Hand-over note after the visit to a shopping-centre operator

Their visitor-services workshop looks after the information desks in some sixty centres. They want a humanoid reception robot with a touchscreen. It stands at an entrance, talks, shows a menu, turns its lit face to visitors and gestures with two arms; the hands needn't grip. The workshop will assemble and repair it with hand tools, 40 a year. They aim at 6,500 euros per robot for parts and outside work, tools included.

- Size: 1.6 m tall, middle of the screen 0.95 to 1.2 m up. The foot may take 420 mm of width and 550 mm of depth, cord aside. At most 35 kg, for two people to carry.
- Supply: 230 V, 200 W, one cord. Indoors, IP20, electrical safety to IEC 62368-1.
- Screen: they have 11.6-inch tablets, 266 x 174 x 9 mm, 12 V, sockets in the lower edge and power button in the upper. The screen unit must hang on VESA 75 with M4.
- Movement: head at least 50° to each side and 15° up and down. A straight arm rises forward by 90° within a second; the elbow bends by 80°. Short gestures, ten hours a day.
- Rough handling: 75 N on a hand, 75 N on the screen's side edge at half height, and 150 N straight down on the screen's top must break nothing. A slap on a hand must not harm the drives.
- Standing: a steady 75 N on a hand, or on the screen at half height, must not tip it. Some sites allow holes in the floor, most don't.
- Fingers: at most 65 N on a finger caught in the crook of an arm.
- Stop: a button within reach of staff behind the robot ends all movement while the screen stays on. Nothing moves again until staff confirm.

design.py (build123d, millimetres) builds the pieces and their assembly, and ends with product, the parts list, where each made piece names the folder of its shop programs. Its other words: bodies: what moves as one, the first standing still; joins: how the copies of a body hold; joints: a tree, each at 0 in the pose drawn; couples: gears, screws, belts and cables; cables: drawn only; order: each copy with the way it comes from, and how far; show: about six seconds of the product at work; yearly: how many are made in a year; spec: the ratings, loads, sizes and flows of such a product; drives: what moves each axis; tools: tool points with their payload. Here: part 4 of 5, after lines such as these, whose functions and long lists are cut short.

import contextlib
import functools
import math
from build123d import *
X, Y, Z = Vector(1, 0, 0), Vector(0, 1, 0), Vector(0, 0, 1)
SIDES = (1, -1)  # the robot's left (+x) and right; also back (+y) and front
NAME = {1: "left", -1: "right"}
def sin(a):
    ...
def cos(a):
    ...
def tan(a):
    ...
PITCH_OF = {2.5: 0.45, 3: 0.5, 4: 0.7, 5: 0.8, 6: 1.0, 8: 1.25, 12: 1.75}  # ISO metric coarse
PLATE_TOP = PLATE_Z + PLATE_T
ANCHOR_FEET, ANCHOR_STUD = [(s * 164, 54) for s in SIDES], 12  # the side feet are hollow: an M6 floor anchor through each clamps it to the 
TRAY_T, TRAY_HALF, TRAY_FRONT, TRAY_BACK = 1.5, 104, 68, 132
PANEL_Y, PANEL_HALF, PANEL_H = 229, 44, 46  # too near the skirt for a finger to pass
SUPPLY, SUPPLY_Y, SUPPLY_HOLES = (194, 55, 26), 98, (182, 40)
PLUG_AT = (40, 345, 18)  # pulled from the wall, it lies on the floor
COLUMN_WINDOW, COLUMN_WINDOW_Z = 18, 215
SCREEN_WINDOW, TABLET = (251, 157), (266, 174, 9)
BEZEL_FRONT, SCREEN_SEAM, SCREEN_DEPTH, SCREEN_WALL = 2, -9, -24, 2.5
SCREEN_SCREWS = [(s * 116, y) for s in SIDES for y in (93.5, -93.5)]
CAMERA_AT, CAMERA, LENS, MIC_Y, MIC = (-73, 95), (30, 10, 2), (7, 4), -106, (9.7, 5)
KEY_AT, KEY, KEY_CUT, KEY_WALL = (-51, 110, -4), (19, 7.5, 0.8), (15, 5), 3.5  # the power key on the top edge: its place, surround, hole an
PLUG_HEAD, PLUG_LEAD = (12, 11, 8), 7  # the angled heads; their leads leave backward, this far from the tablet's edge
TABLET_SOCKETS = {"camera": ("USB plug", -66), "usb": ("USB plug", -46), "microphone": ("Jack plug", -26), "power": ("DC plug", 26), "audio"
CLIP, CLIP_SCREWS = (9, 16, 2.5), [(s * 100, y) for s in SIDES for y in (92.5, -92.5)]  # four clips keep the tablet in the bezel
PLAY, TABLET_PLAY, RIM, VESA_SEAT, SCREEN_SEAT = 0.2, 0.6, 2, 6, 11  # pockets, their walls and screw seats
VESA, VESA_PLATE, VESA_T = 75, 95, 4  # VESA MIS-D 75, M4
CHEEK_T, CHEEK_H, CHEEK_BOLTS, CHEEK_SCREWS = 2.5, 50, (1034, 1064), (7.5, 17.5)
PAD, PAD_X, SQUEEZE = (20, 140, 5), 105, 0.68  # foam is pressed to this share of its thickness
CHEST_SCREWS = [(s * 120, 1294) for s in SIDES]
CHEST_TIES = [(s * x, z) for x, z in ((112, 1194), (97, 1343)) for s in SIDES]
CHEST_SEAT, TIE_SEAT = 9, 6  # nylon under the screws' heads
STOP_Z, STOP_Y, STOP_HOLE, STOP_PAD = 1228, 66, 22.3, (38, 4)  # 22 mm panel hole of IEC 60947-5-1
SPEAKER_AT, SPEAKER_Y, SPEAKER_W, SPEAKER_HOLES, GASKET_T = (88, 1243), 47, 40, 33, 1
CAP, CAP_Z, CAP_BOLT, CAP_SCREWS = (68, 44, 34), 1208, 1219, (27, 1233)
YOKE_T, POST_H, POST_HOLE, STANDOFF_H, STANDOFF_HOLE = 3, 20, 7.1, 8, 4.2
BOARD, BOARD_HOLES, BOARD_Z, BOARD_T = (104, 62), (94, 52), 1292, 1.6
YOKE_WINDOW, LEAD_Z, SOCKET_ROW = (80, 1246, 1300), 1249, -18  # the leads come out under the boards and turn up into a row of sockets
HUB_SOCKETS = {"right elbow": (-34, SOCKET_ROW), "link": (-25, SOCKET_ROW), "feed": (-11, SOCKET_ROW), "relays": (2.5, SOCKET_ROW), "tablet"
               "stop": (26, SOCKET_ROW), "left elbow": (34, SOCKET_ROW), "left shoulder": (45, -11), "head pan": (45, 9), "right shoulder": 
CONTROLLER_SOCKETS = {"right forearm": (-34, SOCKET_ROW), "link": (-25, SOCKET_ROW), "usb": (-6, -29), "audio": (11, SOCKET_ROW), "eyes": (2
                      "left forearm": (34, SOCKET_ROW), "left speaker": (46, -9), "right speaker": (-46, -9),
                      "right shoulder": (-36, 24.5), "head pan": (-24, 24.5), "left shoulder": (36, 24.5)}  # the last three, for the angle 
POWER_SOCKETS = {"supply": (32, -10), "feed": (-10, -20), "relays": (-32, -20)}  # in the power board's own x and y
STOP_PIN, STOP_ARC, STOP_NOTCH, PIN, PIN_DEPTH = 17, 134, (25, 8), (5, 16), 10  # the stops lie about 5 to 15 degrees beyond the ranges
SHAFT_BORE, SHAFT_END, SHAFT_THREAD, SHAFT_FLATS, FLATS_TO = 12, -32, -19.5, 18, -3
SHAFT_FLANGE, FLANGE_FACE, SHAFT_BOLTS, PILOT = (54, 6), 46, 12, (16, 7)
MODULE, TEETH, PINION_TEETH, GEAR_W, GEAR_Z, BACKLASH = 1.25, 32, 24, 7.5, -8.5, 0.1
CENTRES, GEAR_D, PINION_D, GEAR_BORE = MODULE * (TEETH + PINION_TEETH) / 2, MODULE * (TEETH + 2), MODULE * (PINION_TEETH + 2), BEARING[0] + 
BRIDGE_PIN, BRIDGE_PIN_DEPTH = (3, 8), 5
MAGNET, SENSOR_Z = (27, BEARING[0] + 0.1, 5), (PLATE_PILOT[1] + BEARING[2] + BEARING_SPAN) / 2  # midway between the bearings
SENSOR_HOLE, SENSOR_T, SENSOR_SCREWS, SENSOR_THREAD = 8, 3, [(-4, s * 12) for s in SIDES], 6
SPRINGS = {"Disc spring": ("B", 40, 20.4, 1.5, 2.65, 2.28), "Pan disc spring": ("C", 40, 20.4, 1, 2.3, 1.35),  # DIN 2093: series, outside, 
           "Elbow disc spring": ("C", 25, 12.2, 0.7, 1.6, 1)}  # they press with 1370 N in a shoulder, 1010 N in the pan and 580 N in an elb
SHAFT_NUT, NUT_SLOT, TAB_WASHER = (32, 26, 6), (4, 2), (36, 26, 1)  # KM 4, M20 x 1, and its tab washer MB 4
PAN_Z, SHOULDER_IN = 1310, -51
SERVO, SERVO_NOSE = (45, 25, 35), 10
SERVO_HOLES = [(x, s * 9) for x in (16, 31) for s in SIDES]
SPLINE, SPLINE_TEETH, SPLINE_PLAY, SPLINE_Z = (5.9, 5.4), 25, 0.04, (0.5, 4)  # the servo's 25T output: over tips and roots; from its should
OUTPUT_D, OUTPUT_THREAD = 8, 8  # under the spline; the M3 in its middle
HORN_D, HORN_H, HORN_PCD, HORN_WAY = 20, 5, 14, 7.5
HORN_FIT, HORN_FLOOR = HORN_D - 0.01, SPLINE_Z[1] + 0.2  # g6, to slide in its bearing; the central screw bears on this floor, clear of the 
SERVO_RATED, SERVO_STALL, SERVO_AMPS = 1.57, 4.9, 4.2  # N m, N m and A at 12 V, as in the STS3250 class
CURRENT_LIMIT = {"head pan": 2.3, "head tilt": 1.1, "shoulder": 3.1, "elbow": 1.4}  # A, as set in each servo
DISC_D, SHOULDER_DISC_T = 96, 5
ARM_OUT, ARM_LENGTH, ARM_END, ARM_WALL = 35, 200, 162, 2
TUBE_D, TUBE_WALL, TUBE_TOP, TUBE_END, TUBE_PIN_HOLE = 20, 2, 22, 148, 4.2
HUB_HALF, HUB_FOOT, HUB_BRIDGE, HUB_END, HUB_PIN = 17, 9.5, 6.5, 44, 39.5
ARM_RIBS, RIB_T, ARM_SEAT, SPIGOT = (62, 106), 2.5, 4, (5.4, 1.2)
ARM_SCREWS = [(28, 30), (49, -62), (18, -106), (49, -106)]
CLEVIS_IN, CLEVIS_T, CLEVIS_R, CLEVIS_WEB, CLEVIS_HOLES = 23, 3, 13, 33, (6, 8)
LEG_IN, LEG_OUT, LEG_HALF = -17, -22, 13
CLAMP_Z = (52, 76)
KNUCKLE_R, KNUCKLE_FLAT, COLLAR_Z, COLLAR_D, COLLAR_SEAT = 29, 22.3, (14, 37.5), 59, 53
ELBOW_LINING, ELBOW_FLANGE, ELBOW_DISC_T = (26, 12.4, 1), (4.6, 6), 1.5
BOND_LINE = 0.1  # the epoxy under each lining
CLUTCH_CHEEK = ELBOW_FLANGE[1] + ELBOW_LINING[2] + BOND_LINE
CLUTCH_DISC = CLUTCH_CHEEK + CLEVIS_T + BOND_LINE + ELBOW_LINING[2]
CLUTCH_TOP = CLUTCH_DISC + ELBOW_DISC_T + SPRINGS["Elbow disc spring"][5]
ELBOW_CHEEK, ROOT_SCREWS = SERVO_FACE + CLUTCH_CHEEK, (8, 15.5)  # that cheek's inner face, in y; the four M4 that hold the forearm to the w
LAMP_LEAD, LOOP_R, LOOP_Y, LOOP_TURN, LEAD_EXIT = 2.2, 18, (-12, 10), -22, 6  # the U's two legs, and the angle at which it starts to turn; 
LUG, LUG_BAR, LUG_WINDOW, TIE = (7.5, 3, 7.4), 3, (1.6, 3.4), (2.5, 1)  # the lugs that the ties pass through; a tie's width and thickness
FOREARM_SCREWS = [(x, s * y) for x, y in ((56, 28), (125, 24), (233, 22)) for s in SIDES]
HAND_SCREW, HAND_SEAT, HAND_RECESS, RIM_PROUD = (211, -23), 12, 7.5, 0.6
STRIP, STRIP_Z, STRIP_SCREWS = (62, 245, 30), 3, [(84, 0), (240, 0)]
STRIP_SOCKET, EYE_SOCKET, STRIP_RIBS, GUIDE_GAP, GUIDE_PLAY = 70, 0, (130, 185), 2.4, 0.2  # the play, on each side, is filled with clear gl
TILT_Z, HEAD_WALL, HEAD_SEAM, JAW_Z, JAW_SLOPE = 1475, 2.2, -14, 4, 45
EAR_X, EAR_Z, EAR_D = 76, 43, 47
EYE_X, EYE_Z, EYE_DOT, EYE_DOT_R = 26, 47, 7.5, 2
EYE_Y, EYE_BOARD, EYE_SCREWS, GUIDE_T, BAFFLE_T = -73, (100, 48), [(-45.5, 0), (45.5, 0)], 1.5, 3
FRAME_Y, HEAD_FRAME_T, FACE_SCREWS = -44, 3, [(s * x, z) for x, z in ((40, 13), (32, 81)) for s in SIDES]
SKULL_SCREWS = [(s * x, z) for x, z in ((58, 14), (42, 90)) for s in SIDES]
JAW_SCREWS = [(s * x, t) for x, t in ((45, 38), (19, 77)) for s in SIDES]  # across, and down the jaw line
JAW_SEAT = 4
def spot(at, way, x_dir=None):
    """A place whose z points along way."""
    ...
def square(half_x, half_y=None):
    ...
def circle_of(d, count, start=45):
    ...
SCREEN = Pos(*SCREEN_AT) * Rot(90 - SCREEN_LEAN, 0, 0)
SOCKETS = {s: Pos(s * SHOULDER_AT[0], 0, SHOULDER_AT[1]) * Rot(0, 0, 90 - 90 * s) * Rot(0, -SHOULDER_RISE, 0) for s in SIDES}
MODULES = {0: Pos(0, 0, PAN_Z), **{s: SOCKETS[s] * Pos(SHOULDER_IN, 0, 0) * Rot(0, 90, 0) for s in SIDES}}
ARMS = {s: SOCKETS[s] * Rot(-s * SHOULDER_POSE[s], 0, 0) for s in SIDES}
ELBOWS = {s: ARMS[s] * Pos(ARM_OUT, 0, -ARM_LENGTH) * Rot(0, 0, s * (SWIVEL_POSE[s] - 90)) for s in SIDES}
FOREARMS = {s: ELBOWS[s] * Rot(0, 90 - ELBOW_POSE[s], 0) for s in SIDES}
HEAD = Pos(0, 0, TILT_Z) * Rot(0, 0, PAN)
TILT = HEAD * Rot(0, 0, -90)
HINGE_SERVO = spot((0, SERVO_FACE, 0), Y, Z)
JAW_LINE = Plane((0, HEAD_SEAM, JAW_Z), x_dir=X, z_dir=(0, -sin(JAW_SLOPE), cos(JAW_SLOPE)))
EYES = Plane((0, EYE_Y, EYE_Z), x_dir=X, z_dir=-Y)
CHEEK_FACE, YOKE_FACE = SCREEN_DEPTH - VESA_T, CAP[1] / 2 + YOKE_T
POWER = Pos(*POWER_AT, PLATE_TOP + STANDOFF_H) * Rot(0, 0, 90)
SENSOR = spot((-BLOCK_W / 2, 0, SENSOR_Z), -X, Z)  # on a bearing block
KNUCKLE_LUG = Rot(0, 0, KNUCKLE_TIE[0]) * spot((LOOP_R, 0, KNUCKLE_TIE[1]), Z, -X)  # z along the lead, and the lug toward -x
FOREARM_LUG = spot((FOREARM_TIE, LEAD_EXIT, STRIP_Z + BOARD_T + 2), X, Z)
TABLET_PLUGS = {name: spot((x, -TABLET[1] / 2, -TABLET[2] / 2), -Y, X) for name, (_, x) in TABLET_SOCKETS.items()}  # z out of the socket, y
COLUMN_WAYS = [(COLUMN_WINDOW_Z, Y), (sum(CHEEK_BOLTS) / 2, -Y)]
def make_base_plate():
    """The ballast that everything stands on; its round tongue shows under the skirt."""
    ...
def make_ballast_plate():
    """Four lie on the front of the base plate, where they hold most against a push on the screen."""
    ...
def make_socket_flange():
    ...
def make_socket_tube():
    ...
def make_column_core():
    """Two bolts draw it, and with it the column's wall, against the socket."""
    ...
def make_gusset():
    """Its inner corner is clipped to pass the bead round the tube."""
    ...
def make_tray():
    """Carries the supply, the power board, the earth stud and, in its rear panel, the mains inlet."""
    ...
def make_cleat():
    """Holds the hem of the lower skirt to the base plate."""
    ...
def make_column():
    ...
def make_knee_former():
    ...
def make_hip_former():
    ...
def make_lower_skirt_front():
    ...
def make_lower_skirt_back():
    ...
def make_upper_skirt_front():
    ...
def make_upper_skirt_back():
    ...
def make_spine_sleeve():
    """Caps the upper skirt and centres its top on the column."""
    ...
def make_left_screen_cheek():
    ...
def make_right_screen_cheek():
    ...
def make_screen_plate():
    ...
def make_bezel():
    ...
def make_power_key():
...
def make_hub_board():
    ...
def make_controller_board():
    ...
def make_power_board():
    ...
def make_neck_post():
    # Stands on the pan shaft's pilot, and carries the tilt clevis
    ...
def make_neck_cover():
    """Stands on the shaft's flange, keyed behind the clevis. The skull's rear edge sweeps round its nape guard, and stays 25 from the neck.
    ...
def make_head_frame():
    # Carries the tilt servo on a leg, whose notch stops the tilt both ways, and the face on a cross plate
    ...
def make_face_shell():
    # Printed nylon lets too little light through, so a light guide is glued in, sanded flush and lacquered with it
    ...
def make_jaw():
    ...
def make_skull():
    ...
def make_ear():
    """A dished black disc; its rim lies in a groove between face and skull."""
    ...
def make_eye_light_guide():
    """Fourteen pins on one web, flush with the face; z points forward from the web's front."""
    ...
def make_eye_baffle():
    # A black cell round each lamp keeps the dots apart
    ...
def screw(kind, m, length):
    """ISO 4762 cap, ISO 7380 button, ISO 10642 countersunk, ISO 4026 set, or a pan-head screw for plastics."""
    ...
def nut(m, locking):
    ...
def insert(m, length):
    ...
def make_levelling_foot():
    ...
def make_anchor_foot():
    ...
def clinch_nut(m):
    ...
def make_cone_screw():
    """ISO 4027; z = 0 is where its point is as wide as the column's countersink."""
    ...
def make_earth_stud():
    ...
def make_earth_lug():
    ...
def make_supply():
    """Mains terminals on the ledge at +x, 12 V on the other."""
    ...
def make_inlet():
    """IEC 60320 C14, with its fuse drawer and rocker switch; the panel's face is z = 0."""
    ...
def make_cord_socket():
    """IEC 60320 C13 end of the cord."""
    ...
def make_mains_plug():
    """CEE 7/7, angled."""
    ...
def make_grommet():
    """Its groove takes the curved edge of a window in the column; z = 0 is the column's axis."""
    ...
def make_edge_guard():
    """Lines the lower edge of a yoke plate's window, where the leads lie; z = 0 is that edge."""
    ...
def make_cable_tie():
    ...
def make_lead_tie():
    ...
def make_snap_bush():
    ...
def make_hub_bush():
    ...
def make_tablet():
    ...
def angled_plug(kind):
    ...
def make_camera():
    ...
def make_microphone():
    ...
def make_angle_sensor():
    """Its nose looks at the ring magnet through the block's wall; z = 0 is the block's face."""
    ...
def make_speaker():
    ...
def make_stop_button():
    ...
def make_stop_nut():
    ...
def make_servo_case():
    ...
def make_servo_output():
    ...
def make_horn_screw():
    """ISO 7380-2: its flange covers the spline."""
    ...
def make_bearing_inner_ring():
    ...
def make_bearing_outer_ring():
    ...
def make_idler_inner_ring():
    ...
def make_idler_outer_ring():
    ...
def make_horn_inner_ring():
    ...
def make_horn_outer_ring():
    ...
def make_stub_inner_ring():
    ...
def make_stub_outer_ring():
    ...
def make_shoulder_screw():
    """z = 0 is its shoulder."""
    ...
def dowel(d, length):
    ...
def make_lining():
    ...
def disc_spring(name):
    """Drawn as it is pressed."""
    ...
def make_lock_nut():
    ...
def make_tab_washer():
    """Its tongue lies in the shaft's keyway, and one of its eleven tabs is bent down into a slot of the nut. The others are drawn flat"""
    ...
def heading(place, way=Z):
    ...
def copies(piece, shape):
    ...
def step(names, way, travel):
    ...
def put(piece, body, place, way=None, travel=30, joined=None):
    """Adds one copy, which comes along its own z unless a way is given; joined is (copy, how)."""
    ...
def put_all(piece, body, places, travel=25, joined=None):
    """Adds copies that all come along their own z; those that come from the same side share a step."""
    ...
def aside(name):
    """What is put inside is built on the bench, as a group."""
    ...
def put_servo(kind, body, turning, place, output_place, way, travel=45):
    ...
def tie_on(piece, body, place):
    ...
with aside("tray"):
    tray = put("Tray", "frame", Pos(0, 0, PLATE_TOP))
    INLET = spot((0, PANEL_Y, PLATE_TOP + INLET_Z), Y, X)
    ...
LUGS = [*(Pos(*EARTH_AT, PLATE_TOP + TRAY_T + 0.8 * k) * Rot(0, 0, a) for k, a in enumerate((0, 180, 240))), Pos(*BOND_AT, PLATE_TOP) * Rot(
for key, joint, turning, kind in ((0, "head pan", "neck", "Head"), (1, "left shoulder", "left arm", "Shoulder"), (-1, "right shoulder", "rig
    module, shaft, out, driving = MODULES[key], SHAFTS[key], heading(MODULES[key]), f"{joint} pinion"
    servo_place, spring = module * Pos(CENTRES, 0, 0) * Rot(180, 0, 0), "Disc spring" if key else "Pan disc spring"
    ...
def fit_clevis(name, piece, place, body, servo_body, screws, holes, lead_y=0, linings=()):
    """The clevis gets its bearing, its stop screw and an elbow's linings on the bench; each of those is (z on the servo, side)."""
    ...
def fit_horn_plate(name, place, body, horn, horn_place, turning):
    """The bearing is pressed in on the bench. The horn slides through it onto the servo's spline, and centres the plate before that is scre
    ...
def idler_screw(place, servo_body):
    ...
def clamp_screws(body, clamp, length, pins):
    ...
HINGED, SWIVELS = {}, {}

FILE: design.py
for s in SIDES:
    arm, elbow, forearm = (f"{NAME[s]} {link}" for link in ("arm", "elbow", "forearm"))
    at_arm, at_elbow, at_hand = ARMS[s], ELBOWS[s], FOREARMS[s]
    at_clevis, up = at_hand * Rot(0, -90, 0), heading(at_arm)
    at_horn = at_clevis * HINGE_SERVO
    with aside(f"{forearm} top"):
        top = put("Forearm top", forearm, at_hand)
        put("Forearm light guide", forearm, at_hand, -heading(at_hand), 40, (top, "glue"))
    with aside(forearm):
        frame = put("Forearm frame", forearm, at_hand)
        put_all("Insert M4x8", forearm, [at_clevis * Pos(x, y, -CLEVIS_WEB - CLEVIS_T) for x, y in square(*ROOT_SCREWS)], 10, (frame, "press"))
        fit_clevis(forearm, "Elbow clevis", at_clevis, forearm, elbow, "Button screw M4x10", ROOT_SCREWS, LEAD_EXIT, [(CLUTCH_CHEEK - BOND_LINE, -1), (CLUTCH_CHEEK + CLEVIS_T + BOND_LINE, 1)])
        put("Forearm board", forearm, at_hand * Pos(0, 0, STRIP_Z))
        put_all("Plastics screw 2.2x9.5", forearm, [at_hand * Pos(x, y, STRIP_TOP) for x, y in STRIP_SCREWS], 35)
        tie_on("Lead tie", forearm, at_hand * FOREARM_LUG)
        step([f"@{forearm} top"], heading(at_hand), 40)
        put("Forearm underside", forearm, at_hand, -heading(at_hand), 40)
        put_all("Plastics screw 2.9x16", forearm, [at_hand * Pos(*HAND_SCREW, HAND_SEAT), *(at_hand * spot((x, y, UNDER_SEAT), -Z) for x, y in FOREARM_SCREWS)], 45)
    with aside(elbow):
        bracket = put("Elbow bracket", elbow, at_elbow)
        servo = put_servo("Elbow", elbow, forearm, at_elbow * HINGE_SERVO, at_horn, heading(at_elbow, Y))
        put_all("Cap screw M2.5x8", elbow, [at_elbow * spot((x, y + SERVO_SEAT, z), -Y) for x, y, z in SERVO_BACK], 12)
        put("Knuckle", elbow, at_elbow, heading(at_elbow, Y), 60)
        tie_on("Lead tie", elbow, at_elbow * KNUCKLE_LUG)
        fit_horn_plate(elbow, at_elbow * HINGE_SERVO, elbow, "Elbow horn", at_horn, forearm)
        put("Elbow collar", elbow, at_elbow * Pos(0, 0, COLLAR_Z[0]), travel=70)
        step([f"@{forearm}"], heading(at_hand, X), 60)
        idler_screw(at_elbow, elbow)
        put("Elbow disc", forearm, at_horn * Pos(0, 0, CLUTCH_DISC), -heading(at_hand, X))
        put("Elbow disc spring", forearm, at_horn * spot(Z * CLUTCH_TOP, -Z), -heading(at_hand, X))
        put("Clutch pin", forearm, at_horn, travel=15)
        put("Cap screw M3x12", forearm, at_horn * Pos(0, 0, CLUTCH_SEAT), travel=20)
    with aside(arm):
        hub = put("Shoulder hub", arm, at_arm)
        tube = put("Arm tube", arm, at_arm * Pos(ARM_OUT, 0, -TUBE_END) * Rot(0, 0, 90 - 90 * s), -up, 35, (hub, "clamp"))
        clamp_screws(arm, at_arm * HUB_CLAMP, HUB_END - TUBE_TOP, [HUB_END - HUB_PIN])
        step([f"@{elbow}"], -up, 35)
        clamp_screws(elbow, at_elbow * ELBOW_CLAMP, CLAMP_Z[1] - CLAMP_Z[0], SWIVEL_PINS)
        put("Hub bush", arm, at_arm * spot((HUB_FOOT, 0, 0), X), travel=10, joined=(hub, "snap"))
    put("Shoulder disc", arm, at_arm * spot((-SHOULDER_DISC_T, 0, 0), X, Y), travel=15)
    step([f"@{arm}"], heading(at_arm, X), 20)
    put_all("Cap screw M4x20", arm, [at_arm * spot((HUB_FOOT, y, z), X) for y, z in square(SHAFT_BOLTS)])
    back = heading(at_arm, Y * s)
    put(f"{NAME[s].title()} arm front", arm, at_arm, -back, 55)
    put(f"{NAME[s].title()} arm rear", arm, at_arm, back, 55)
    put_all("Plastics screw 2.9x13", arm, [at_arm * spot((x, ARM_SEAT * s, z), Y * s) for x, z in ARM_SCREWS], 50)
    HINGED[s], SWIVELS[s] = servo, [bracket, tube]

# Head
with aside("head frame"):
    frame = put("Head frame", "head", HEAD)
    put("Insert M4x5", "head", TILT * spot((0, LEG_OUT, 0), -Y), travel=10, joined=(frame, "press"))
    HINGED[0] = put_servo("Head", "head", "neck", TILT * HINGE_SERVO, TILT * HINGE_SERVO, heading(TILT, -X))
    put_all("Cap screw M2.5x8", "head", [TILT * spot((x, y + SERVO_SEAT, z), -Y) for x, y, z in SERVO_BACK], 12)
    fit_horn_plate("head", TILT * HINGE_SERVO, "head", "Tilt horn", TILT * HINGE_SERVO, "neck")
with aside("face"):
    face, eyes = put("Face", "head", HEAD), HEAD * EYES.location
    behind = heading(HEAD, Y)
    put_all("Insert M3x6", "head", [*(HEAD * spot((x, FRAME_Y, z), Y) for x, z in FACE_SCREWS), *(HEAD * spot((x, HEAD_SEAM, z), Y) for x, z in SKULL_SCREWS)], 40, (face, "press"))
    put("Eye light guide", "head", eyes, behind, 95, (face, "glue"))
    put("Eye baffle", "head", eyes * Pos(0, 0, -GUIDE_T - BAFFLE_T), behind, 65)
    put("Eye board", "head", eyes * Pos(0, 0, -GUIDE_T - BAFFLE_T - BOARD_T), behind, 65)
    put_all("Plastics screw 2.2x13", "head", [eyes * spot((x, z, -GUIDE_T - BAFFLE_T - BOARD_T), -Z) for x, z in EYE_SCREWS], 70)
    put("Jaw", "head", HEAD, -heading(HEAD * JAW_LINE.location), 30)
    put_all("Plastics screw 2.9x13", "head", [HEAD * JAW_LINE.location * spot((x, -t, -JAW_SEAT), -Z) for x, t in JAW_SCREWS], 40)
fit_clevis("neck", "Clevis", TILT, "neck", "head", "Button screw M3x10", CLEVIS_HOLES)
step(["@head frame"], Z, 40)
put_all("Button screw M3x6", "neck", [TILT * HINGE_SERVO * Pos(x, y, HORN_H + CLEVIS_T) for x, y in circle_of(HORN_PCD, 4)], 12)
put("Horn screw", "neck", TILT * HINGE_SERVO * Pos(0, 0, HORN_FLOOR), travel=12)
idler_screw(TILT, "head")
step(["@face"], -behind, 90)
put_all("Button screw M3x8", "head", [HEAD * spot((x, FRAME_Y + HEAD_FRAME_T, z), Y) for x, z in FACE_SCREWS], 15)
for s in SIDES:
    put("Ear", "head", HEAD * spot((s * EAR_X, HEAD_SEAM, EAR_Z), X * s), behind, 35)
put("Skull", "head", HEAD, behind, 100)
put_all("Cap screw M3x12", "head", [HEAD * spot((x, HEAD_SEAM + TIE_SEAT, z), Y) for x, z in SKULL_SCREWS], 90)

# Screen unit. The tablet goes into the bezel with its five plugs in; three of their leads are drawn through the back's sleeve and up the column as the front goes on.
outward = heading(SCREEN)
with aside("tablet"):
    tablet = put("Tablet", "frame", SCREEN)
    for name, (kind, _) in TABLET_SOCKETS.items():
        put(kind, "frame", SCREEN * TABLET_PLUGS[name], travel=20, joined=(tablet, "press"))  # plugged in, and held by its contacts
with aside("screen front"):
    bezel = put("Bezel", "frame", SCREEN)
    put_all("Insert M3x6", "frame", [SCREEN * spot((x, y, SCREEN_SEAM), -Z) for x, y in SCREEN_SCREWS], 10, (bezel, "press"))
    put("Power key", "frame", SCREEN * spot(KEY_AT, Y, X), joined=(bezel, "snap"))
    step(["@tablet"], -outward, 15)
    clips = [SCREEN * spot((x, y, SCREEN_SEAM), -Z, X * -y) for x, y in CLIP_SCREWS]
    put_all("Tablet clip", "frame", clips, 10)
    put_all("Plastics screw 2.2x9.5", "frame", [clip * Pos(0, 0, CLIP[2]) for clip in clips], 15)
    put("Camera", "frame", SCREEN * Pos(*CAMERA_AT), -outward, 15, (bezel, "glue"))
    put("Microphone", "frame", SCREEN * Pos(0, MIC_Y), -outward, 15, (bezel, "glue"))
put("Screen plate", "frame", SCREEN * Pos(0, 0, CHEEK_FACE))
put_all("Button screw M4x10", "frame", [SCREEN * Pos(x, y, SCREEN_DEPTH) for x, y in square(*CHEEK_SCREWS)])
housing = put("Screen back", "frame", SCREEN)
put_all("Button screw M4x10", "frame", [SCREEN * Pos(x, y, SCREEN_DEPTH + VESA_SEAT) for x, y in square(VESA / 2)])
put_all("Tablet pad", "frame", [SCREEN * Pos(s * PAD_X, 0, -TABLET[2] - SQUEEZE * PAD[2]) for s in SIDES], 25, (housing, "glue"))
step(["@screen front"], outward, 30)
put_all("Cap screw M3x10", "frame", [SCREEN * spot((x, y, SCREEN_DEPTH + SCREEN_SEAT), -Z) for x, y in SCREEN_SCREWS])

# Chest, once the leads of arms, head and tablet are plugged in. The back goes on first: while it is held 80 off, the stop button is plugged into the hub board, and the speakers' plugs
# are passed under the yoke. They go into the controller board while the front is still open. All three leads have loops that let the back come off 100 with nothing unplugged.
with aside("chest front"):
    shell = put("Chest front", "frame", Location())
    put_all("Insert M3x6", "frame", [spot((x, 0, z), Y) for x, z in CHEST_TIES], 10, (shell, "press"))
with aside("chest back"):
    shell = put("Chest back", "frame", Location())
    for s in SIDES:
        seat_place = spot((s * SPEAKER_AT[0], SPEAKER_Y, SPEAKER_AT[1]), -Y, X)
        put("Speaker gasket", "frame", seat_place, travel=60, joined=(shell, "glue"))  # self-adhesive
        put("Speaker", "frame", seat_place * Pos(0, 0, SQUEEZE * GASKET_T), travel=60)
    put_all("Plastics screw 2.2x9.5", "frame", [spot((x, SPEAKER_Y - SQUEEZE * GASKET_T - 2.5, z), -Y) for x, z in SPEAKER_SCREWS], 60)
    put("Stop button", "frame", spot((0, STOP_Y, STOP_Z), Y), travel=35)
    put("Stop button nut", "frame", spot((0, STOP_Y - STOP_PAD[1], STOP_Z), -Y), travel=70)
for s, half in ((1, "back"), (-1, "front")):
    step([f"@chest {half}"], Y * s, 80)
    put_all("Button screw M4x16", "frame", [spot((x, s * (CAP[1] / 2 + POST_H + CHEST_SEAT), z), Y * s) for x, z in CHEST_SCREWS])
put_all("Cap screw M3x12", "frame", [spot((x, TIE_SEAT, z), Y) for x, z in CHEST_TIES], 70)

# Cord
CORD = INLET * Pos(-11, 0, 0)
put("Cord socket", "frame", CORD, travel=40, joined=(inlet, "press"))  # plugged in, and held by its contacts
PLUG = spot(PLUG_AT, -Y, Z)
put("Mains plug", "frame", PLUG, Z)


# ---------------------------------------------------------------- cables

def on(body, place, *points):
    return [(body, (place * Pos(*p)).position) for p in points]


def fixed(*points):
    return on("frame", Location(), *points)


def rounded(d, corners):
    """The points and directions of a cable from corner to corner, each one rounded to 3.5 diameters."""
    points, r = [(*corners[0], (corners[1][1] - corners[0][1]).normalized())], 3.5 * d
    for (_, before), (body, at), (_, after) in zip(corners, corners[1:], corners[2:]):
        into, out = (at - before).normalized(), (after - at).normalized()
        half = into.get_angle(out) / 2
        points.append((body, at - into * r * tan(half), into))
        if half > 22:
            points.append((body, at + (out - into).normalized() * r * (1 / cos(half) - 1), (into + out).normalized()))
        points.append((body, at + out * r * tan(half), out))
    points.append((*corners[-1], (corners[-1][1] - corners[-2][1]).normalized()))
    return [p for p, q in zip(points, [None, *points]) if q is None or (p[1] - q[1]).length > 1]


def cable(d, colour, points):
    return {"d": d, "finish": f"{colour} rubber", "through": [[body, [round(v, 2) for v in at], [round(v, 4) for v in way]] for body, at, way in points]}


def lead(d, colour, corners):
    return cable(d, colour, rounded(d, corners))


def plugged(side, socket, dx=0.0, dz=0.0):
    """Out of a socket on the back (hub) or front (controller) board, square to it."""
    x, up = (HUB_SOCKETS if side > 0 else CONTROLLER_SOCKETS)[socket]
    top = CAP[1] / 2 + STANDOFF_H + BOARD_T
    return fixed(*((x + dx, side * (top + out), BOARD_Z + up + dz) for out in (0, dz + (22 if socket == "feed" else 19))))


def under_board(side, socket, to_y, dx=0.0, to_x=None):
    """From a socket of the row, down and in through the yoke's window."""
    start = plugged(side, socket, dx)
    x, y, _ = start[1][1]
    return start + fixed((x, y, LEAD_Z), (x if to_x is None else to_x, to_y, LEAD_Z))


def on_power_board(socket, dx, high):
    """Down into a socket of the power board."""
    x, y = POWER_SOCKETS[socket]
    return on("frame", POWER, (x + dx, y, high), (x + dx, y, BOARD_T))


def down_column(socket, dx, top, x, row):
    """From the hub board past the cap's bolt at top, down the back of the column, and out in one of two rows to the power board."""
    y, z = 4 + 3.2 * row, COLUMN_WINDOW_Z - 1.6 + 3.2 * row
    return under_board(1, socket, top[1], dx, top[0]) + fixed((*top, 1195), (x, y + 4, 1100), (x, y, z), (x, 48, z)) + on_power_board(socket, dx, 55)


def sensor_lead(key, socket, *way):
    """From an angle sensor over the front yoke plate, and down into the controller board's top edge."""
    (x, up), y = CONTROLLER_SOCKETS[socket], -CAP[1] / 2 - STANDOFF_H - BOARD_T - 2.4
    return on("frame", MODULES[key] * SENSOR, (-2, 0, SENSOR_T + 3), (-2, 0, SENSOR_T + 12)) + fixed(*way, (x, y, BOARD_Z + up + 18), (x, y, BOARD_Z + up))


def into_plug(name, *way, dx=0.0):
    """Along the tablet's back by the corners given, down to its lower edge, and into the back of an angled plug."""
    x, y, deep = TABLET_SOCKETS[name][1] + dx, -TABLET[1] / 2 - PLUG_LEAD, SCREEN_DEPTH + SCREEN_WALL + 2
    return on("frame", SCREEN, *way, (x, y + 18, deep), (x, y, deep), (x, y, -(TABLET[2] + PLUG_HEAD[2]) / 2))


def to_tablet(k, name):
    """Down the column, out between the cheeks' bolts, and as the k-th lead through the sleeve of the screen's back."""
    x, z, plug = 4 * k, COLUMN_WAYS[1][0] - 1, TABLET_SOCKETS[name][1]
    return fixed((x, -8, z + 50), (x, -8, z), (x, -31, z)) + into_plug(name, (x, 0, -43), (x, 0, -13), (plug, -48, -13))


def down_arm(s, side, socket):
    """From the back (hub) or front (controller) board through the shoulder's shaft, and down the arm's tube."""
    y = 2 * side * s
    return (under_board(side, f"{NAME[s]} {socket}", side * 9) + on("frame", SOCKETS[s], (SHOULDER_IN + SHAFT_END - 20, y, 0))
            + on(f"{NAME[s]} arm", ARMS[s], (ARM_OUT, y, 0), (ARM_OUT, y, -80)))


def elbow_lead(s):
    return lead(3, "black", down_arm(s, 1, "elbow") + on(f"{NAME[s]} elbow", ELBOWS[s], (-2.2, 0, 62), (-5.5, 0.5, 44), (-5.5, 0.5, SERVO[0] - SERVO_NOSE - 3)))

def lamp_lead(s):
    """Down to its tie in the knuckle, under the servo, back in a U of 5 diameters' radius, and out through the clevis to its tie and socket in the forearm.
    As the elbow bends through 90 degrees the U rolls through 45, and takes up the 28 mm that the forearm draws."""
    elbow, forearm, (near, far), bend = f"{NAME[s]} elbow", f"{NAME[s]} forearm", LOOP_Y, 3.5 * LAMP_LEAD

    def round_axis(body, place, a, y, turn):
        """On the loop's radius, a degrees from straight down; it heads backward, across or forward at a turn of 0, 90 or 180."""
        at = place * Rot(0, -a, 0) * Pos(0, y, -LOOP_R)
        return body, at.position, heading(at, Y * sin(turn) - X * cos(turn))

    (x, y, z), r, top = KNUCKLE_LUG.position, (far - near) / 2, FOREARM_LUG.position.Z
    tied = rounded(LAMP_LEAD, down_arm(s, -1, "forearm") + on(elbow, ELBOWS[s], (2.2, -1, 70), (2.2, -1, 52), (x, y, 41), (x, y, z - LUG[2] / 2)))
    loop = [*(round_axis(elbow, ELBOWS[s], a, near, 0) for a in (90, 50, 10)),
            *(round_axis(elbow, ELBOWS[s], LOOP_TURN - math.degrees(r * sin(turn) / LOOP_R), near + r - r * cos(turn), turn) for turn in (0, 45, 90, 135, 180)),
            round_axis(forearm, FOREARMS[s], 90 - math.degrees(math.asin(bend / (LOOP_R + bend))), LEAD_EXIT, 180)]
    out = on(forearm, FOREARMS[s], *((x, LEAD_EXIT, z) for x, z in ((math.sqrt(LOOP_R * (LOOP_R + 2 * bend)), 0), (43, 0), (51.5, top), (STRIP_SOCKET, top))))
    return cable(LAMP_LEAD, "grey", tied + loop + rounded(LAMP_LEAD, out))


def neck_lead(side, socket):
    """From a board up the pan shaft and the neck post."""
    return (under_board(side, socket, side * 10) + fixed((0, side * 2, PAN_Z + SHAFT_END - 12))
            + on("neck", TILT, (-side * 2, 0, -CLEVIS_WEB + 8)))


def stop_lead(dx, dz):
    """One of four wires, two for each contact. They hang in a service loop under the button, and come in from the far side."""
    x, y, wide, low = HUB_SOCKETS["stop"][0] + dx, 44 + dz, 48 + dx, STOP_Z - 20 - dx
    return plugged(1, "stop", dx, dz) + fixed((x, y, STOP_Z + 12 + dx / 2), (wide, y, STOP_Z + 2 + dx / 2), (wide, y, low), (-wide, y, low), (-wide, y, STOP_Z + dx), (-9.5, y, STOP_Z + dx))


def speaker_lead(s, d):
    """From the front of the controller board, in a service loop down the chest's side lobe, to the speaker in its back."""
    loop = [(62, -42 - d, 1240 + d / 2), (80, -34 - d, 1198), (102 + d, -24 - d, 1190), (102 + d, 10 + d, 1190), (70, 12 + d, 1200),
            (73, 12 + d, SPEAKER_AT[1] - 2 - 2 * d), (74.3, 39.5, SPEAKER_AT[1] - 2 - 2 * d)]
    return plugged(-1, f"{NAME[s]} speaker", dz=d) + fixed(*((s * x, y, z) for x, y, z in loop))


def servo_end(key, y, lead_in):
    end = CENTRES + SERVO[0] - SERVO_NOSE
    return on("frame", MODULES[key], (end + lead_in, y, SERVO[2] / 2), (end - 3, y, SERVO[2] / 2))


def to_terminal(x, y, high):
    """Down into a terminal of the supply."""
    return fixed((x, SUPPLY_Y + y, high), (x, SUPPLY_Y + y, PLATE_TOP + TRAY_T + 18))


PAIR, USB = (("red", 1), ("black", -1)), CONTROLLER_SOCKETS["usb"]
TERMINALS, INLET_BACK = SUPPLY[0] / 2 - 11, PANEL_Y - 20
CORD_LOOPS = [(90, 272, 3), (175, 250, 3), (235, 150, 3), (325, 148, 3), (310, 12, 3), (192, 58, 3), (192, 188, 10), (300, 168, 10), (340, 105, 10), (315, 68, 10), (200, 108, 17),
              (186, 258, 17), (245, 300, 17), (335, 258, 17), (320, 210, 17), (184, 262, 26)]

# Rails. 230 V: cord, inlet with 3.15 A fuse and switch, supply; earth from the inlet to a stud on the tray, and on to the supply and the base plate.
# 12 V, 16.7 A: supply to the power board on two 2.5 mm2 wires and an XT60, all inside the V0 skirt. Four 0.75 mm2 pairs go up to the hub board, each behind a 5 A fuse, so that
# no circuit in the chest can take 100 W: logic 4.3 A (tablet 1.5, link to the controller 2.8), each arm 4.5 A (shoulder 3.1, elbow 1.4), head 3.4 A (pan 2.3, tilt 1.1).
# The three servo feeds, 12.4 A at the servos' limits but held to 9 A together by the controller, pass relays K1 and K2 in series. Each coil lies behind one of the stop button's two contacts, so either cuts all six drives; the screen stays on.
# Both close dry, and two transistors then ramp the rail up. The coils draw current only while the controller holds its RUN line high, so it can drop them at any time. They pull in on
# RUN's rising edge and hold themselves from K1's contact, which a pushed servo cannot feed: after a stop or a mains cut they stay open until staff confirm on the screen, and the
# controller, having read both break contacts, takes RUN low for a second and high again. Dropped, K2 puts 1 ohm across the servos, which then brake: a raised arm sinks at about 90 degrees a second.
# Each servo has its driver, current limit and encoder inside, and a 3-core lead (ground, 12 V, bus) from the hub board: 0.5 mm2 on VH plugs to pan and shoulders,
# 0.25 mm2 on PH plugs behind 2 A fuses to elbows and tilt. There are no holding brakes or fans.
# 5 V, four converters of 2 A on the controller board: eyes 0.9 A and each forearm 1.3 A (high-flex leads of five 0.14 mm2 cores, latching GH plugs), and the amplifier for the two speakers.
# 3.3 V, from the controller's module: the angle sensors of pan and shoulders, 12 mA each, whose 3-core leads go to its timer inputs.
# No plug fits a socket of another voltage: VH 3 and PH 3 for servos, GH 5 for lamps, ZH 3 for sensors, PH 2 for speakers, XH 2 for the tablet, Micro-Fit 4 for the stop button.
# The controller drives the bus from a hardware UART, works the relays through the link, and has USB and audio from the tablet; camera and microphone plug into the tablet's lower edge.
# Its USB lead plugs into the microcontroller module's own socket. The cord is H05VV-F 3G0.75.
# Each low-voltage lead ends on its socket; the boards' keyed plugs and the leads' cores are left out
CABLES = [
    lead(6, "black", on("frame", CORD, (0, 0, 46), (0, 0, 76)) + fixed(*CORD_LOOPS) + on("frame", PLUG, (0, -125, 27), (0, -44, 27))),
    *(lead(2.5, colour, fixed((x, INLET_BACK, z), (x, y, z), (60, y, 58)) + to_terminal(TERMINALS, terminal, 58))
      for colour, x, y, z, terminal in (("brown", 16, 138, 50, 9), ("blue", 4, 133, 43, 0))),
    lead(2.5, "green", fixed((14, INLET_BACK, 34), (14, 137, 34), (40, 139, 27)) + on("frame", LUGS[0], (-24, 0, 2.5), (-14, 0, 2.5))),
    lead(2.5, "green", on("frame", LUGS[1], (-14, 0, 2.5), (-30, 0, 2.5)) + fixed((108, 110, 56)) + to_terminal(TERMINALS, -9, 58)),
    lead(2.5, "green", on("frame", LUGS[2], (-14, 0, 2.5), (-27, 0, 2.5)) + fixed((122, 142, 42), (125, 95, 42)) + on("frame", LUGS[3], (-28, 0, 2.5), (-14, 0, 2.5))),
    *(lead(3.5, colour, to_terminal(-TERMINALS, 6 * s, 75)[::-1] + on_power_board("supply", 3.6 * s, 75 - POWER.position.Z)) for colour, s in PAIR),
    *(lead(3, "red", down_column("feed", *way)) for way in ((-4.5, (-10.5, 0.6), -3.2, 0), (-1.5, (-10.5, 3.8), -1.6, 1), (1.5, (-7.3, 0.6), 0, 0), (4.5, (-7.3, 3.8), 1.6, 1))),
    lead(3, "grey", down_column("relays", 0, (6.5, 4.5), 3.2, 0)),
    lead(3, "black", under_board(1, "tablet", 1) + fixed((HUB_SOCKETS["tablet"][0], 1, 1195)) + to_tablet(0, "power")),
    lead(3, "grey", fixed((USB[0], -34.5, BOARD_Z + USB[1]), (USB[0], -34.5, LEAD_Z), (USB[0], -5, LEAD_Z), (USB[0], -5, 1195)) + to_tablet(-1, "usb")),
    lead(3, "black", under_board(-1, "audio", -3) + fixed((11, -3, 1195)) + to_tablet(1, "audio")),
    lead(3, "grey", under_board(1, "link", 0)[:3] + under_board(-1, "link", 0)[2::-1]),
    *(lead(1.4, "red", stop_lead(dx, dz)) for dx, dz in square(1.5)),
    lead(3, "black", plugged(1, "head pan") + fixed((70, 46, 1305), (83, 32, 1327)) + servo_end(0, 5.5, 13)),
    lead(2, "grey", sensor_lead(0, "head pan", (-36, -20, 1333))),
    *(lead(2, "grey", sensor_lead(s, f"{NAME[s]} shoulder", (s * 85, -29, 1331))) for s in SIDES),
    *(lead(3, "black", plugged(1, f"{NAME[s]} shoulder") + fixed((s * 57, 46, 1245), (s * 62, 30, 1214), (s * 120, 14, 1208)) + servo_end(s, 5.5 * s, 12)) for s in SIDES),
    *(lead(1.6, colour, speaker_lead(s, d)) for s in SIDES for colour, d in PAIR),
    *(cable_of(s) for s in SIDES for cable_of in (elbow_lead, lamp_lead)),
    lead(3, "black", neck_lead(1, "head tilt") + on("head", TILT, (-28, 0, -14), (-27, 0, 52), (-5.5, 0.5, 52), (-5.5, 0.5, SERVO[0] - SERVO_NOSE - 3))),
    lead(LAMP_LEAD, "grey", neck_lead(-1, "eyes") + on("head", HEAD, (8, -21, -14), (10, -19, 30), (EYE_SOCKET, -28, EYE_Z), (EYE_SOCKET, EYE_Y + GUIDE_T + BAFFLE_T + BOARD_T, EYE_Z))),
    lead(2, "black", into_plug("camera", (*CAMERA_AT, -LENS[1] - CAMERA[2]), (*CAMERA_AT, -14.5), (TABLET_SOCKETS["camera"][1], -50, -14.5))),
    *(lead(1, colour, into_plug("microphone", *((d, y, z) for y, z in ((MIC_Y + 3.4, -MIC[1]), (MIC_Y + 3.4, -14), (d - 62, -14))), (TABLET_SOCKETS["microphone"][1] - d, d - 62, -14), dx=-d))
      for colour, d in PAIR),
]


def made(name, material, finish):
    return {name: {"folder": name.lower().replace(" ", "_"), "material": material, "finish": finish}}


def thread(male, d, start, end, pitch=None):
    return {"male": male, "d": d, "pitch": pitch or PITCH_OF[d], "from": list(start), "to": list(end)}


def peak(axis):
    """N m at the joint, with the servo at its current limit; pan and shoulders have a gear pair of 95% efficiency."""
    return round(CURRENT_LIMIT[axis] * SERVO_STALL / SERVO_AMPS * (0.95 * TEETH / PINION_TEETH if axis in ("head pan", "shoulder") else 1), 1)


def bus_servo(name):
    unit = (f"serial bus servo 45 x 25 x 35, 12 V, aluminium case, steel spur gears 345:1, magnetic encoder, {SERVO_RATED} N m rated, {SERVO_STALL} N m stall at {SERVO_AMPS} A, "
            f"{SPLINE_TEETH}T output spline with M3 thread")
    holes = [thread(False, 2.5, (x, y, z), (x, y, z + way * 7)) for x, y in SERVO_HOLES for z, way in ((0, -1), (-SERVO[2], 1))]
    return {f"{name} servo": {"bought": unit, "finish": ANODISED, "grams": 68, "threads": holes},
            f"{name} servo output": {"bought": unit, "finish": "steel", "grams": 3, "threads": [thread(False, 3, (0, 0, SPLINE_Z[1]), (0, 0, SPLINE_Z[1] - OUTPUT_THREAD))]}}


STEEL, ALUMINIUM, SHEET = "mild steel S235", "aluminium 6061-T6", "aluminium 5052-H32"
BLACK, WHITE, DARK, LIGHT, ANODISED = "#232325 paint", "#f4f4f2 paint", "#1b1b1d plastic", "#35e6ff plastic", "#1b1b1d anodised aluminium"
SCREWS = {"Cap screw": ("ISO4762", ("M2.5x8", "M3x10", "M3x12", "M4x5", "M4x12", "M4x16", "M4x20", "M5x55", "M5x60", "M8x16", "M8x20", "M8x50")),
          "Button screw": ("ISO7380", ("M2.5x8", "M3x6", "M3x8", "M3x10", "M4x8", "M4x10", "M4x16", "M5x12")), "Countersunk screw": ("ISO10642", ("M3x8",)),
          "Set screw": ("ISO4026", ("M5x12",)), "Plastics screw": ("TAPPING", ("2.2x9.5", "2.2x13", "2.9x13", "2.9x16"))}
PIECES = {
    **{k: v for name in ("Base plate", "Ballast plate", "Socket flange", "Socket tube", "Gusset", "Left screen cheek", "Right screen cheek", "Screen plate", "Clevis", "Elbow clevis") for k, v in made(name, STEEL, BLACK).items()},
    **{k: v for name in ("Tray", "Cleat") for k, v in made(name, "steel DC01", "zinc steel").items()},
    **made("Shoulder hub", "aluminium 7075-T6", "aluminium"), **made("Elbow bracket", "aluminium 7075-T6", ANODISED),
    **{k: v for name in ("Knee former", "Hip former", "Column cap", "Bearing block", "Hollow shaft", "Outer spacer", "Inner spacer", "Clutch spacer", "Neck post",
                         "Column core", "Cheek sleeve", "Cap sleeve", "Servo plate", "Pinion bridge") for k, v in made(name, ALUMINIUM, "aluminium").items()},
    **{k: v for name in ("Column", "Arm tube", "Horn plate") for k, v in made(name, ALUMINIUM, ANODISED).items()},
    **made("Yoke plate", SHEET, "aluminium"), **made("Servo gear", "steel C45", "steel"),
    **made("Shoulder disc", SHEET, ANODISED),
    **{k: v for name in ("Clutch disc", "Elbow disc", "Elbow horn", "Tilt horn") for k, v in made(name, "stainless steel 304", "stainless steel").items()},
    **made("Clutch pin", "steel C45", "blackened steel"),
    **{k: v for level in ("Lower", "Upper") for half in ("front", "back") for k, v in made(f"{level} skirt {half}", "ABS V0", "#2a2827 plastic").items()},
    **{k: v for name in ("Chest front", "Chest back", "Bezel", "Screen back", "Jaw") for k, v in made(name, "PA12", BLACK).items()},
    **{k: v for name in ("Spine sleeve", "Knuckle", "Forearm frame", "Neck cover", "Head frame", "Ear", "Eye baffle", "Tablet clip", "Power key") for k, v in made(name, "PA12", DARK).items()},
    **{k: v for name in ("Left arm front", "Left arm rear", "Right arm front", "Right arm rear", "Forearm top", "Forearm underside", "Face", "Skull") for k, v in made(name, "PA12", WHITE).items()},
    **{k: v for name in ("Eye light guide", "Forearm light guide") for k, v in made(name, "resin", LIGHT).items()},
    **{k: v for name in ("Power board", "Hub board", "Controller board", "Eye board", "Forearm board") for k, v in made(name, "FR4", "green plastic").items()},
    **{k: v for name in ("Tablet pad", "Speaker gasket") for k, v in made(name, "foam", "dark grey foam").items()},
    **made("Shaft gear", "brass C360", "brass"), **made("Elbow collar", "silicone", "black rubber"),
    **{f"{name} {size}": {"bought": f"{kind} {size}", "finish": "stainless steel" if kind == "ISO10642" else "blackened steel"} for name, (kind, sizes) in SCREWS.items() for size in sizes},
    "Nut M8": {"bought": "ISO4032 M8"}, "Thin nut M12": {"bought": "ISO4035 M12"}, "Washer M5": {"bought": "ISO7089 M5"}, **{f"Lock nut M{m}": {"bought": f"ISO10511 M{m}"} for m in (4, 5)},
    **{f"Insert {size}": {"bought": f"INSERT {size}"} for size in ("M3x6", "M4x5", "M4x8")},
    "Bridge pin": {"bought": "ISO2338 3x8"},
    "Clinch nut": {"bought": "CLINCH M3"}, "Clinch nut M4": {"bought": "CLINCH M4"}, "Earth stud": {"bought": "STUD M4x12"}, "Stop pin": {"bought": "hardened dowel pin 5 m6 x 16, ISO 8734", "finish": "steel", "material": "bearing steel 100Cr6", "grams": 2.5},
    "Board standoff": {"bought": f"STANDOFF M3x{STANDOFF_H}"}, "Chest post": {"bought": f"STANDOFF M4x{POST_H}"},
    "Bearing inner ring": {"bought": "BEARING 6804"}, "Bearing outer ring": {"bought": "BEARING 6804"},
    "Idler inner ring": {"bought": "flanged ball bearing F695-2Z 5 x 13 x 4", "finish": "steel", "grams": 1},
    "Idler outer ring": {"bought": "flanged ball bearing F695-2Z 5 x 13 x 4", "finish": "steel", "grams": 2},
    "Shoulder screw": {"bought": "low-head shoulder screw 5 x 5, M4", "finish": "blackened steel", "grams": 2, "threads": [thread(True, 4, (0, 0, 0), (0, 0, -4.4))]},
    "Horn screw": {"bought": "flanged button screw ISO 7380-2, M3 x 6", "finish": "blackened steel", "grams": 0.6, "threads": [thread(True, 3, (0, 0, 0), (0, 0, -6))]},
    "Shaft nut": {"bought": "shaft nut KM 4, M20 x 1, DIN 981", "finish": "steel", "grams": 19, "threads": [thread(False, 20, (0, 0, 0), (0, 0, SHAFT_NUT[2]), 1)]},
    "Tab washer": {"bought": "tab washer MB 4, DIN 5406", "finish": "steel", "grams": 3.5},
    **{name: {"bought": f"disc spring DIN 2093 {series} {outer}, {outer} x {bore} x {t}, {free} high when free", "finish": "blackened steel", "material": "spring steel",
              "grams": round(0.00785 * math.pi / 4 * (outer ** 2 - bore ** 2) * t)} for name, (series, outer, bore, t, free, _) in SPRINGS.items()},
    "Clutch lining": {"bought": "friction lining 35 x 20.4 x 1.5 for running in oil or grease, friction 0.12", "finish": "#6b4a2e plastic", "grams": 2},
    "Elbow lining": {"bought": "dry friction lining 26 x 12.4 x 1, friction 0.25", "finish": "#2e2a27 plastic", "grams": 0.8},
    **bus_servo("Head"), **bus_servo("Elbow"), **bus_servo("Shoulder"),
    **{f"Horn bearing {ring_} ring": {"bought": "flanged ball bearing F6704-2Z 20 x 27 x 4", "finish": "steel", "grams": grams} for ring_, grams in (("inner", 2.5), ("outer", 4))},
    **{f"Stub bearing {ring_} ring": {"bought": "flanged ball bearing F6700-2Z 10 x 15 x 4", "finish": "steel", "grams": grams} for ring_, grams in (("inner", 0.9), ("outer", 1.3))},
    "Ring magnet": {"bought": f"NdFeB ring magnet {MAGNET[0]} x {MAGNET[1]} x {MAGNET[2]}, bore ground +0.1/0, magnetised across its diameter", "finish": "steel", "grams": 10},
    "Angle sensor": {"bought": "side-shaft magnetic angle sensor, absolute, 14 bit, PWM output, 3.3 V 12 mA", "finish": "black plastic", "grams": 3},
    "Cone-point screw": {"bought": "set screw with cone point, ISO 4027, M5 x 12", "finish": "blackened steel", "grams": 1.3, "threads": [thread(True, 5, (0, 0, 0.25), (0, 0, 10.3))]},
    "Anchor foot": {"bought": "hollow levelling foot 32, steel, M12, bored 6.6 for a floor anchor", "finish": "blackened steel", "grams": 48, "threads": [thread(True, ANCHOR_STUD, (0, 0, 6), (0, 0, 32))]},
    "Levelling foot": {"bought": "levelling foot 32, M8, with rubber pad", "finish": "black plastic", "grams": 25, "threads": [thread(True, 8, (0, 0, 6), (0, 0, 32))]},
    "Power supply": {"bought": "enclosed power supply 230 V to 12 V 16.7 A 200 W", "finish": "aluminium", "grams": 470},
    "Mains inlet": {"bought": "IEC 60320 C14 inlet 250 V 10 A with 3.15 A fuse and two-pole switch", "finish": "black plastic", "grams": 35},
    "Cord socket": {"bought": "IEC 60320 C13 cord end 250 V 10 A", "finish": "black plastic", "grams": 25},
    "Mains plug": {"bought": "CEE 7/7 mains plug 250 V 16 A", "finish": "black plastic", "grams": 40},
    "Earth lug": {"bought": "ring terminal M4 for 1.5 mm2", "finish": "brass", "grams": 1},
    "Grommet": {"bought": "cable grommet 18 x 15", "finish": "black rubber", "material": "rubber", "grams": 1},
    "Snap bush": {"bought": "split nylon snap bush 10 x 7.8, for a wall of 3", "finish": "black plastic", "material": "PA6", "grams": 0.2},
    "Hub bush": {"bought": "split nylon snap bush 10 x 7.8, for a wall of 7", "finish": "black plastic", "material": "PA6", "grams": 0.3},
    "Edge guard": {"bought": "self-adhesive edge guard for 3 mm sheet", "finish": "black rubber", "material": "rubber", "grams": 1},
    **{name: {"bought": "cable tie 2.5 wide", "finish": "black plastic", "material": "PA6", "grams": grams} for name, grams in (("Cable tie", 0.3), ("Lead tie", 0.1))},
    "Tablet": {"bought": "11.6-inch tablet computer with touchscreen, 12 V 1.5 A; DC socket, two USB-C, headphone and microphone jacks in its lower edge, power button in its upper",
               "finish": "#a9c8ee plastic", "grams": 780},
    **{kind: {"bought": f"angled {text}, moulded on its lead", "finish": "black plastic", "grams": 2}
       for kind, text in (("DC plug", "DC plug 3.5 x 1.35, 12 V 2 A"), ("USB plug", "USB-C plug"), ("Jack plug", "3.5 mm jack plug"))},
    "Camera": {"bought": "USB camera module 1280 x 720, 5 V", "finish": "#10141c plastic", "grams": 3},
    "Microphone": {"bought": "electret microphone 9.7 x 5", "finish": "black plastic", "grams": 1},
    "Speaker": {"bought": "loudspeaker 40 x 40, 4 ohm 5 W", "finish": "black plastic", "grams": 35},
    "Stop button": {"bought": "latching emergency stop button 22 mm, two NC contacts, 24 V 2 A, operating force 22 N", "finish": "red plastic", "grams": 30, "threads": [thread(True, 22, (0, 0, 0), (0, 0, -14), 1)]},
    "Stop button nut": {"bought": "panel nut M22 x 1", "finish": "black plastic", "grams": 2, "threads": [thread(False, 22, (0, 0, 0), (0, 0, 5), 1)]},
}
PIECES["Hollow shaft"]["threads"] = [thread(True, 20, (0, 0, SHAFT_END), (0, 0, SHAFT_THREAD), 1)]

if __name__ == "__main__":
    assembly = Compound(children=[
        *copies("Socket flange", make_socket_flange()),  # Socket flange
        *copies("Socket tube", make_socket_tube()),  # Socket tube
        *copies("Gusset", make_gusset()),  # Gusset
        *copies("Tray", make_tray()),  # Tray
        *copies("Base plate", make_base_plate()),  # Base plate
        *copies("Ballast plate", make_ballast_plate()),  # Ballast plate
        *copies("Power board", make_power_board()),  # Power board
        *copies("Cleat", make_cleat()),  # Cleat
        *copies("Column core", make_column_core()),  # Column core
        *copies("Column", make_column()),  # Column
        *copies("Knee former", make_knee_former()),  # Knee former
        *copies("Hip former", make_hip_former()),  # Hip former
        *copies("Cheek sleeve", make_cheek_sleeve()),  # Cheek sleeve
        *copies("Left screen cheek", make_left_screen_cheek()),  # Left screen cheek
        *copies("Right screen cheek", make_right_screen_cheek()),  # Right screen cheek
        *copies("Lower skirt front", make_lower_skirt_front()),  # Lower skirt front
        *copies("Lower skirt back", make_lower_skirt_back()),  # Lower skirt back
        *copies("Upper skirt front", make_upper_skirt_front()),  # Upper skirt front
        *copies("Upper skirt back", make_upper_skirt_back()),  # Upper skirt back
        *copies("Spine sleeve", make_spine_sleeve()),  # Spine sleeve
        *copies("Bearing block", make_bearing_block()),  # Bearing block
        *copies("Outer spacer", make_outer_spacer()),  # Outer spacer
        *copies("Inner spacer", make_inner_spacer()),  # Inner spacer
        *copies("Servo plate", make_servo_plate()),  # Servo plate
        *copies("Hollow shaft", make_hollow_shaft()),  # Hollow shaft
        *copies("Clutch spacer", make_clutch_spacer()),  # Clutch spacer
        *copies("Clutch disc", make_clutch_disc()),  # Clutch disc
        *copies("Shaft gear", make_shaft_gear()),  # Shaft gear
        *copies("Servo gear", make_servo_gear()),  # Servo gear
        *copies("Pinion bridge", make_pinion_bridge()),  # Pinion bridge
        *copies("Yoke plate", make_yoke_plate()),  # Yoke plate
        *copies("Column cap", make_column_cap()),  # Column cap
        *copies("Hub board", make_hub_board()),  # Hub board
        *copies("Controller board", make_controller_board()),  # Controller board
        *copies("Cap sleeve", make_cap_sleeve()),  # Cap sleeve
        *copies("Neck post", make_neck_post()),  # Neck post
        *copies("Neck cover", make_neck_cover()),  # Neck cover
        *copies("Chest front", make_chest_front()),  # Chest front
        *copies("Chest back", make_chest_back()),  # Chest back
        *copies("Speaker gasket", make_speaker_gasket()),  # Speaker gasket
        *copies("Shoulder hub", make_shoulder_hub()),  # Shoulder hub
        *copies("Arm tube", make_arm_tube()),  # Arm tube
        *copies("Forearm frame", make_forearm_frame()),  # Forearm frame
        *copies("Clevis", make_clevis()),  # Clevis
        *copies("Elbow clevis", make_elbow_clevis()),  # Elbow clevis
        *copies("Tilt horn", make_tilt_horn()),  # Tilt horn
        *copies("Elbow horn", make_elbow_horn()),  # Elbow horn
        *copies("Clutch pin", make_clutch_pin()),  # Clutch pin
        *copies("Elbow disc", make_elbow_disc()),  # Elbow disc
        *copies("Forearm board", make_forearm_board()),  # Forearm board
        *copies("Forearm light guide", make_forearm_light_guide()),  # Forearm light guide
        *copies("Forearm top", make_forearm_top()),  # Forearm top
        *copies("Forearm underside", make_forearm_underside()),  # Forearm underside
        *copies("Elbow bracket", make_elbow_bracket()),  # Elbow bracket
        *copies("Knuckle", make_knuckle()),  # Knuckle
        *copies("Horn plate", make_horn_plate()),  # Horn plate
        *copies("Elbow collar", make_elbow_collar()),  # Elbow collar
        *copies("Shoulder disc", make_shoulder_disc()),  # Shoulder disc
        *copies("Left arm front", make_left_arm_front()),  # Left arm front
        *copies("Left arm rear", make_left_arm_rear()),  # Left arm rear
        *copies("Right arm front", make_right_arm_front()),  # Right arm front
        *copies("Right arm rear", make_right_arm_rear()),  # Right arm rear
        *copies("Head frame", make_head_frame()),  # Head frame
        *copies("Face", make_face_shell()),  # Face
        *copies("Eye light guide", make_eye_light_guide()),  # Eye light guide
        *copies("Eye baffle", make_eye_baffle()),  # Eye baffle
        *copies("Eye board", make_eye_board()),  # Eye board
        *copies("Jaw", make_jaw()),  # Jaw
        *copies("Ear", make_ear()),  # Ear
        *copies("Skull", make_skull()),  # Skull
        *copies("Bezel", make_bezel()),  # Bezel
        *copies("Screen plate", make_screen_plate()),  # Screen plate
        *copies("Screen back", make_screen_back()),  # Screen back
        *copies("Tablet pad", make_tablet_pad()),  # Tablet pad
        *copies("Tablet clip", make_tablet_clip()),  # Tablet clip
        *copies("Power key", make_power_key()),  # Power key
        *copies("Clinch nut", clinch_nut(3)),  # Clinch nut
        *copies("Clinch nut M4", clinch_nut(4)),  # Clinch nut M4
        *copies("Cone-point screw", make_cone_screw()),  # Cone-point screw
        *copies("Earth stud", make_earth_stud()),  # Earth stud
        *copies("Mains inlet", make_inlet()),  # Mains inlet
        *copies("Levelling foot", make_levelling_foot()),  # Levelling foot
        *copies("Anchor foot", make_anchor_foot()),  # Anchor foot
        *copies("Power supply", make_supply()),  # Power supply
        *copies("Earth lug", make_earth_lug()),  # Earth lug
        *copies("Grommet", make_grommet()),  # Grommet
        *copies("Stop pin", dowel(*PIN)),  # Stop pin
        *copies("Stub bearing outer ring", make_stub_outer_ring()),  # Stub bearing outer ring
        *copies("Stub bearing inner ring", make_stub_inner_ring()),  # Stub bearing inner ring
        *copies("Bridge pin", dowel(*BRIDGE_PIN)),  # Bridge pin
        *copies("Ring magnet", ring(*MAGNET)),  # Ring magnet
        *copies("Angle sensor", make_angle_sensor()),  # Angle sensor
        *copies("Horn bearing outer ring", make_horn_outer_ring()),  # Horn bearing outer ring
        *copies("Horn bearing inner ring", make_horn_inner_ring()),  # Horn bearing inner ring
        *copies("Bearing outer ring", make_bearing_outer_ring()),  # Bearing outer ring
        *copies("Bearing inner ring", make_bearing_inner_ring()),  # Bearing inner ring
        *copies("Head servo", make_servo_case()),  # Head servo
        *copies("Head servo output", make_servo_output()),  # Head servo output
        *copies("Clutch lining", make_lining()),  # Clutch lining
        *copies("Elbow lining", ring(*ELBOW_LINING)),  # Elbow lining
        *copies("Disc spring", disc_spring("Disc spring")),  # Disc spring
        *copies("Pan disc spring", disc_spring("Pan disc spring")),  # Pan disc spring
        *copies("Elbow disc spring", disc_spring("Elbow disc spring")),  # Elbow disc spring
        *copies("Tab washer", make_tab_washer()),  # Tab washer
        *copies("Shaft nut", make_lock_nut()),  # Shaft nut
        *copies("Shoulder servo", make_servo_case()),  # Shoulder servo
        *copies("Shoulder servo output", make_servo_output()),  # Shoulder servo output
        *copies("Board standoff", ring(STANDOFF_HOLE, 3, STANDOFF_H)),  # Board standoff
        *copies("Chest post", ring(POST_HOLE, 4, POST_H)),  # Chest post
        *copies("Edge guard", make_edge_guard()),  # Edge guard
        *copies("Washer M5", ring(10, 5.3, 1)),  # Washer M5
        *copies("Cable tie", make_cable_tie()),  # Cable tie
        *copies("Lead tie", make_lead_tie()),  # Lead tie
        *copies("Speaker", make_speaker()),  # Speaker
        *copies("Stop button", make_stop_button()),  # Stop button
        *copies("Stop button nut", make_stop_nut()),  # Stop button nut
        *copies("Hub bush", make_hub_bush()),  # Hub bush
        *copies("Snap bush", make_snap_bush()),  # Snap bush
        *copies("Idler outer ring", make_idler_outer_ring()),  # Idler outer ring
        *copies("Idler inner ring", make_idler_inner_ring()),  # Idler inner ring
        *copies("Elbow servo", make_servo_case()),  # Elbow servo
        *copies("Elbow servo output", make_servo_output()),  # Elbow servo output
        *copies("Shoulder screw", make_shoulder_screw()),  # Shoulder screw
        *copies("Horn screw", make_horn_screw()),  # Horn screw
        *copies("Tablet", make_tablet()),  # Tablet
        *copies("Camera", make_camera()),  # Camera
        *copies("Microphone", make_microphone()),  # Microphone
        *copies("DC plug", angled_plug("DC plug")),  # DC plug
        *copies("USB plug", angled_plug("USB plug")),  # USB plug
        *copies("Jack plug", angled_plug("Jack plug")),  # Jack plug
        *copies("Cord socket", make_cord_socket()),  # Cord socket
        *copies("Mains plug", make_mains_plug()),  # Mains plug
        *copies("Button screw M2.5x8", screw("ISO7380", 2.5, 8)),  # Button screw M2.5x8

        *copies("Button screw M3x10", screw("ISO7380", 3, 10)),  # Button screw M3x10
        *copies("Button screw M3x6", screw("ISO7380", 3, 6)),  # Button screw M3x6
        *copies("Button screw M3x8", screw("ISO7380", 3, 8)),  # Button screw M3x8
        *copies("Button screw M4x10", screw("ISO7380", 4, 10)),  # Button screw M4x10
        *copies("Button screw M4x16", screw("ISO7380", 4, 16)),  # Button screw M4x16
        *copies("Button screw M4x8", screw("ISO7380", 4, 8)),  # Button screw M4x8
        *copies("Button screw M5x12", screw("ISO7380", 5, 12)),  # Button screw M5x12
        *copies("Cap screw M2.5x8", screw("ISO4762", 2.5, 8)),  # Cap screw M2.5x8
        *copies("Cap screw M3x10", screw("ISO4762", 3, 10)),  # Cap screw M3x10
        *copies("Cap screw M3x12", screw("ISO4762", 3, 12)),  # Cap screw M3x12
        *copies("Cap screw M4x12", screw("ISO4762", 4, 12)),  # Cap screw M4x12
        *copies("Cap screw M4x16", screw("ISO4762", 4, 16)),  # Cap screw M4x16
        *copies("Cap screw M4x20", screw("ISO4762", 4, 20)),  # Cap screw M4x20
        *copies("Cap screw M4x5", screw("ISO4762", 4, 5)),  # Cap screw M4x5
        *copies("Cap screw M5x55", screw("ISO4762", 5, 55)),  # Cap screw M5x55
        *copies("Cap screw M5x60", screw("ISO4762", 5, 60)),  # Cap screw M5x60
        *copies("Cap screw M8x16", screw("ISO4762", 8, 16)),  # Cap screw M8x16
        *copies("Cap screw M8x20", screw("ISO4762", 8, 20)),  # Cap screw M8x20
        *copies("Cap screw M8x50", screw("ISO4762", 8, 50)),  # Cap screw M8x50
        *copies("Countersunk screw M3x8", screw("ISO10642", 3, 8)),  # Countersunk screw M3x8
        *copies("Insert M3x6", insert(3, 6)),  # Insert M3x6
        *copies("Insert M4x5", insert(4, 5)),  # Insert M4x5
        *copies("Insert M4x8", insert(4, 8)),  # Insert M4x8
        *copies("Lock nut M4", nut(4, True)),  # Lock nut M4
        *copies("Lock nut M5", nut(5, True)),  # Lock nut M5
        *copies("Nut M8", nut(8, False)),  # Nut M8
        *copies("Thin nut M12", nut(12, False)),  # Thin nut M12
        *copies("Plastics screw 2.2x13", screw("TAPPING", 2.2, 13)),  # Plastics screw 2.2x13
        *copies("Plastics screw 2.2x9.5", screw("TAPPING", 2.2, 9.5)),  # Plastics screw 2.2x9.5
        *copies("Plastics screw 2.9x13", screw("TAPPING", 2.9, 13)),  # Plastics screw 2.9x13
        *copies("Plastics screw 2.9x16", screw("TAPPING", 2.9, 16)),  # Plastics screw 2.9x16
        *copies("Set screw M5x12", screw("ISO4026", 5, 12)),  # Set screw M5x12
    ])
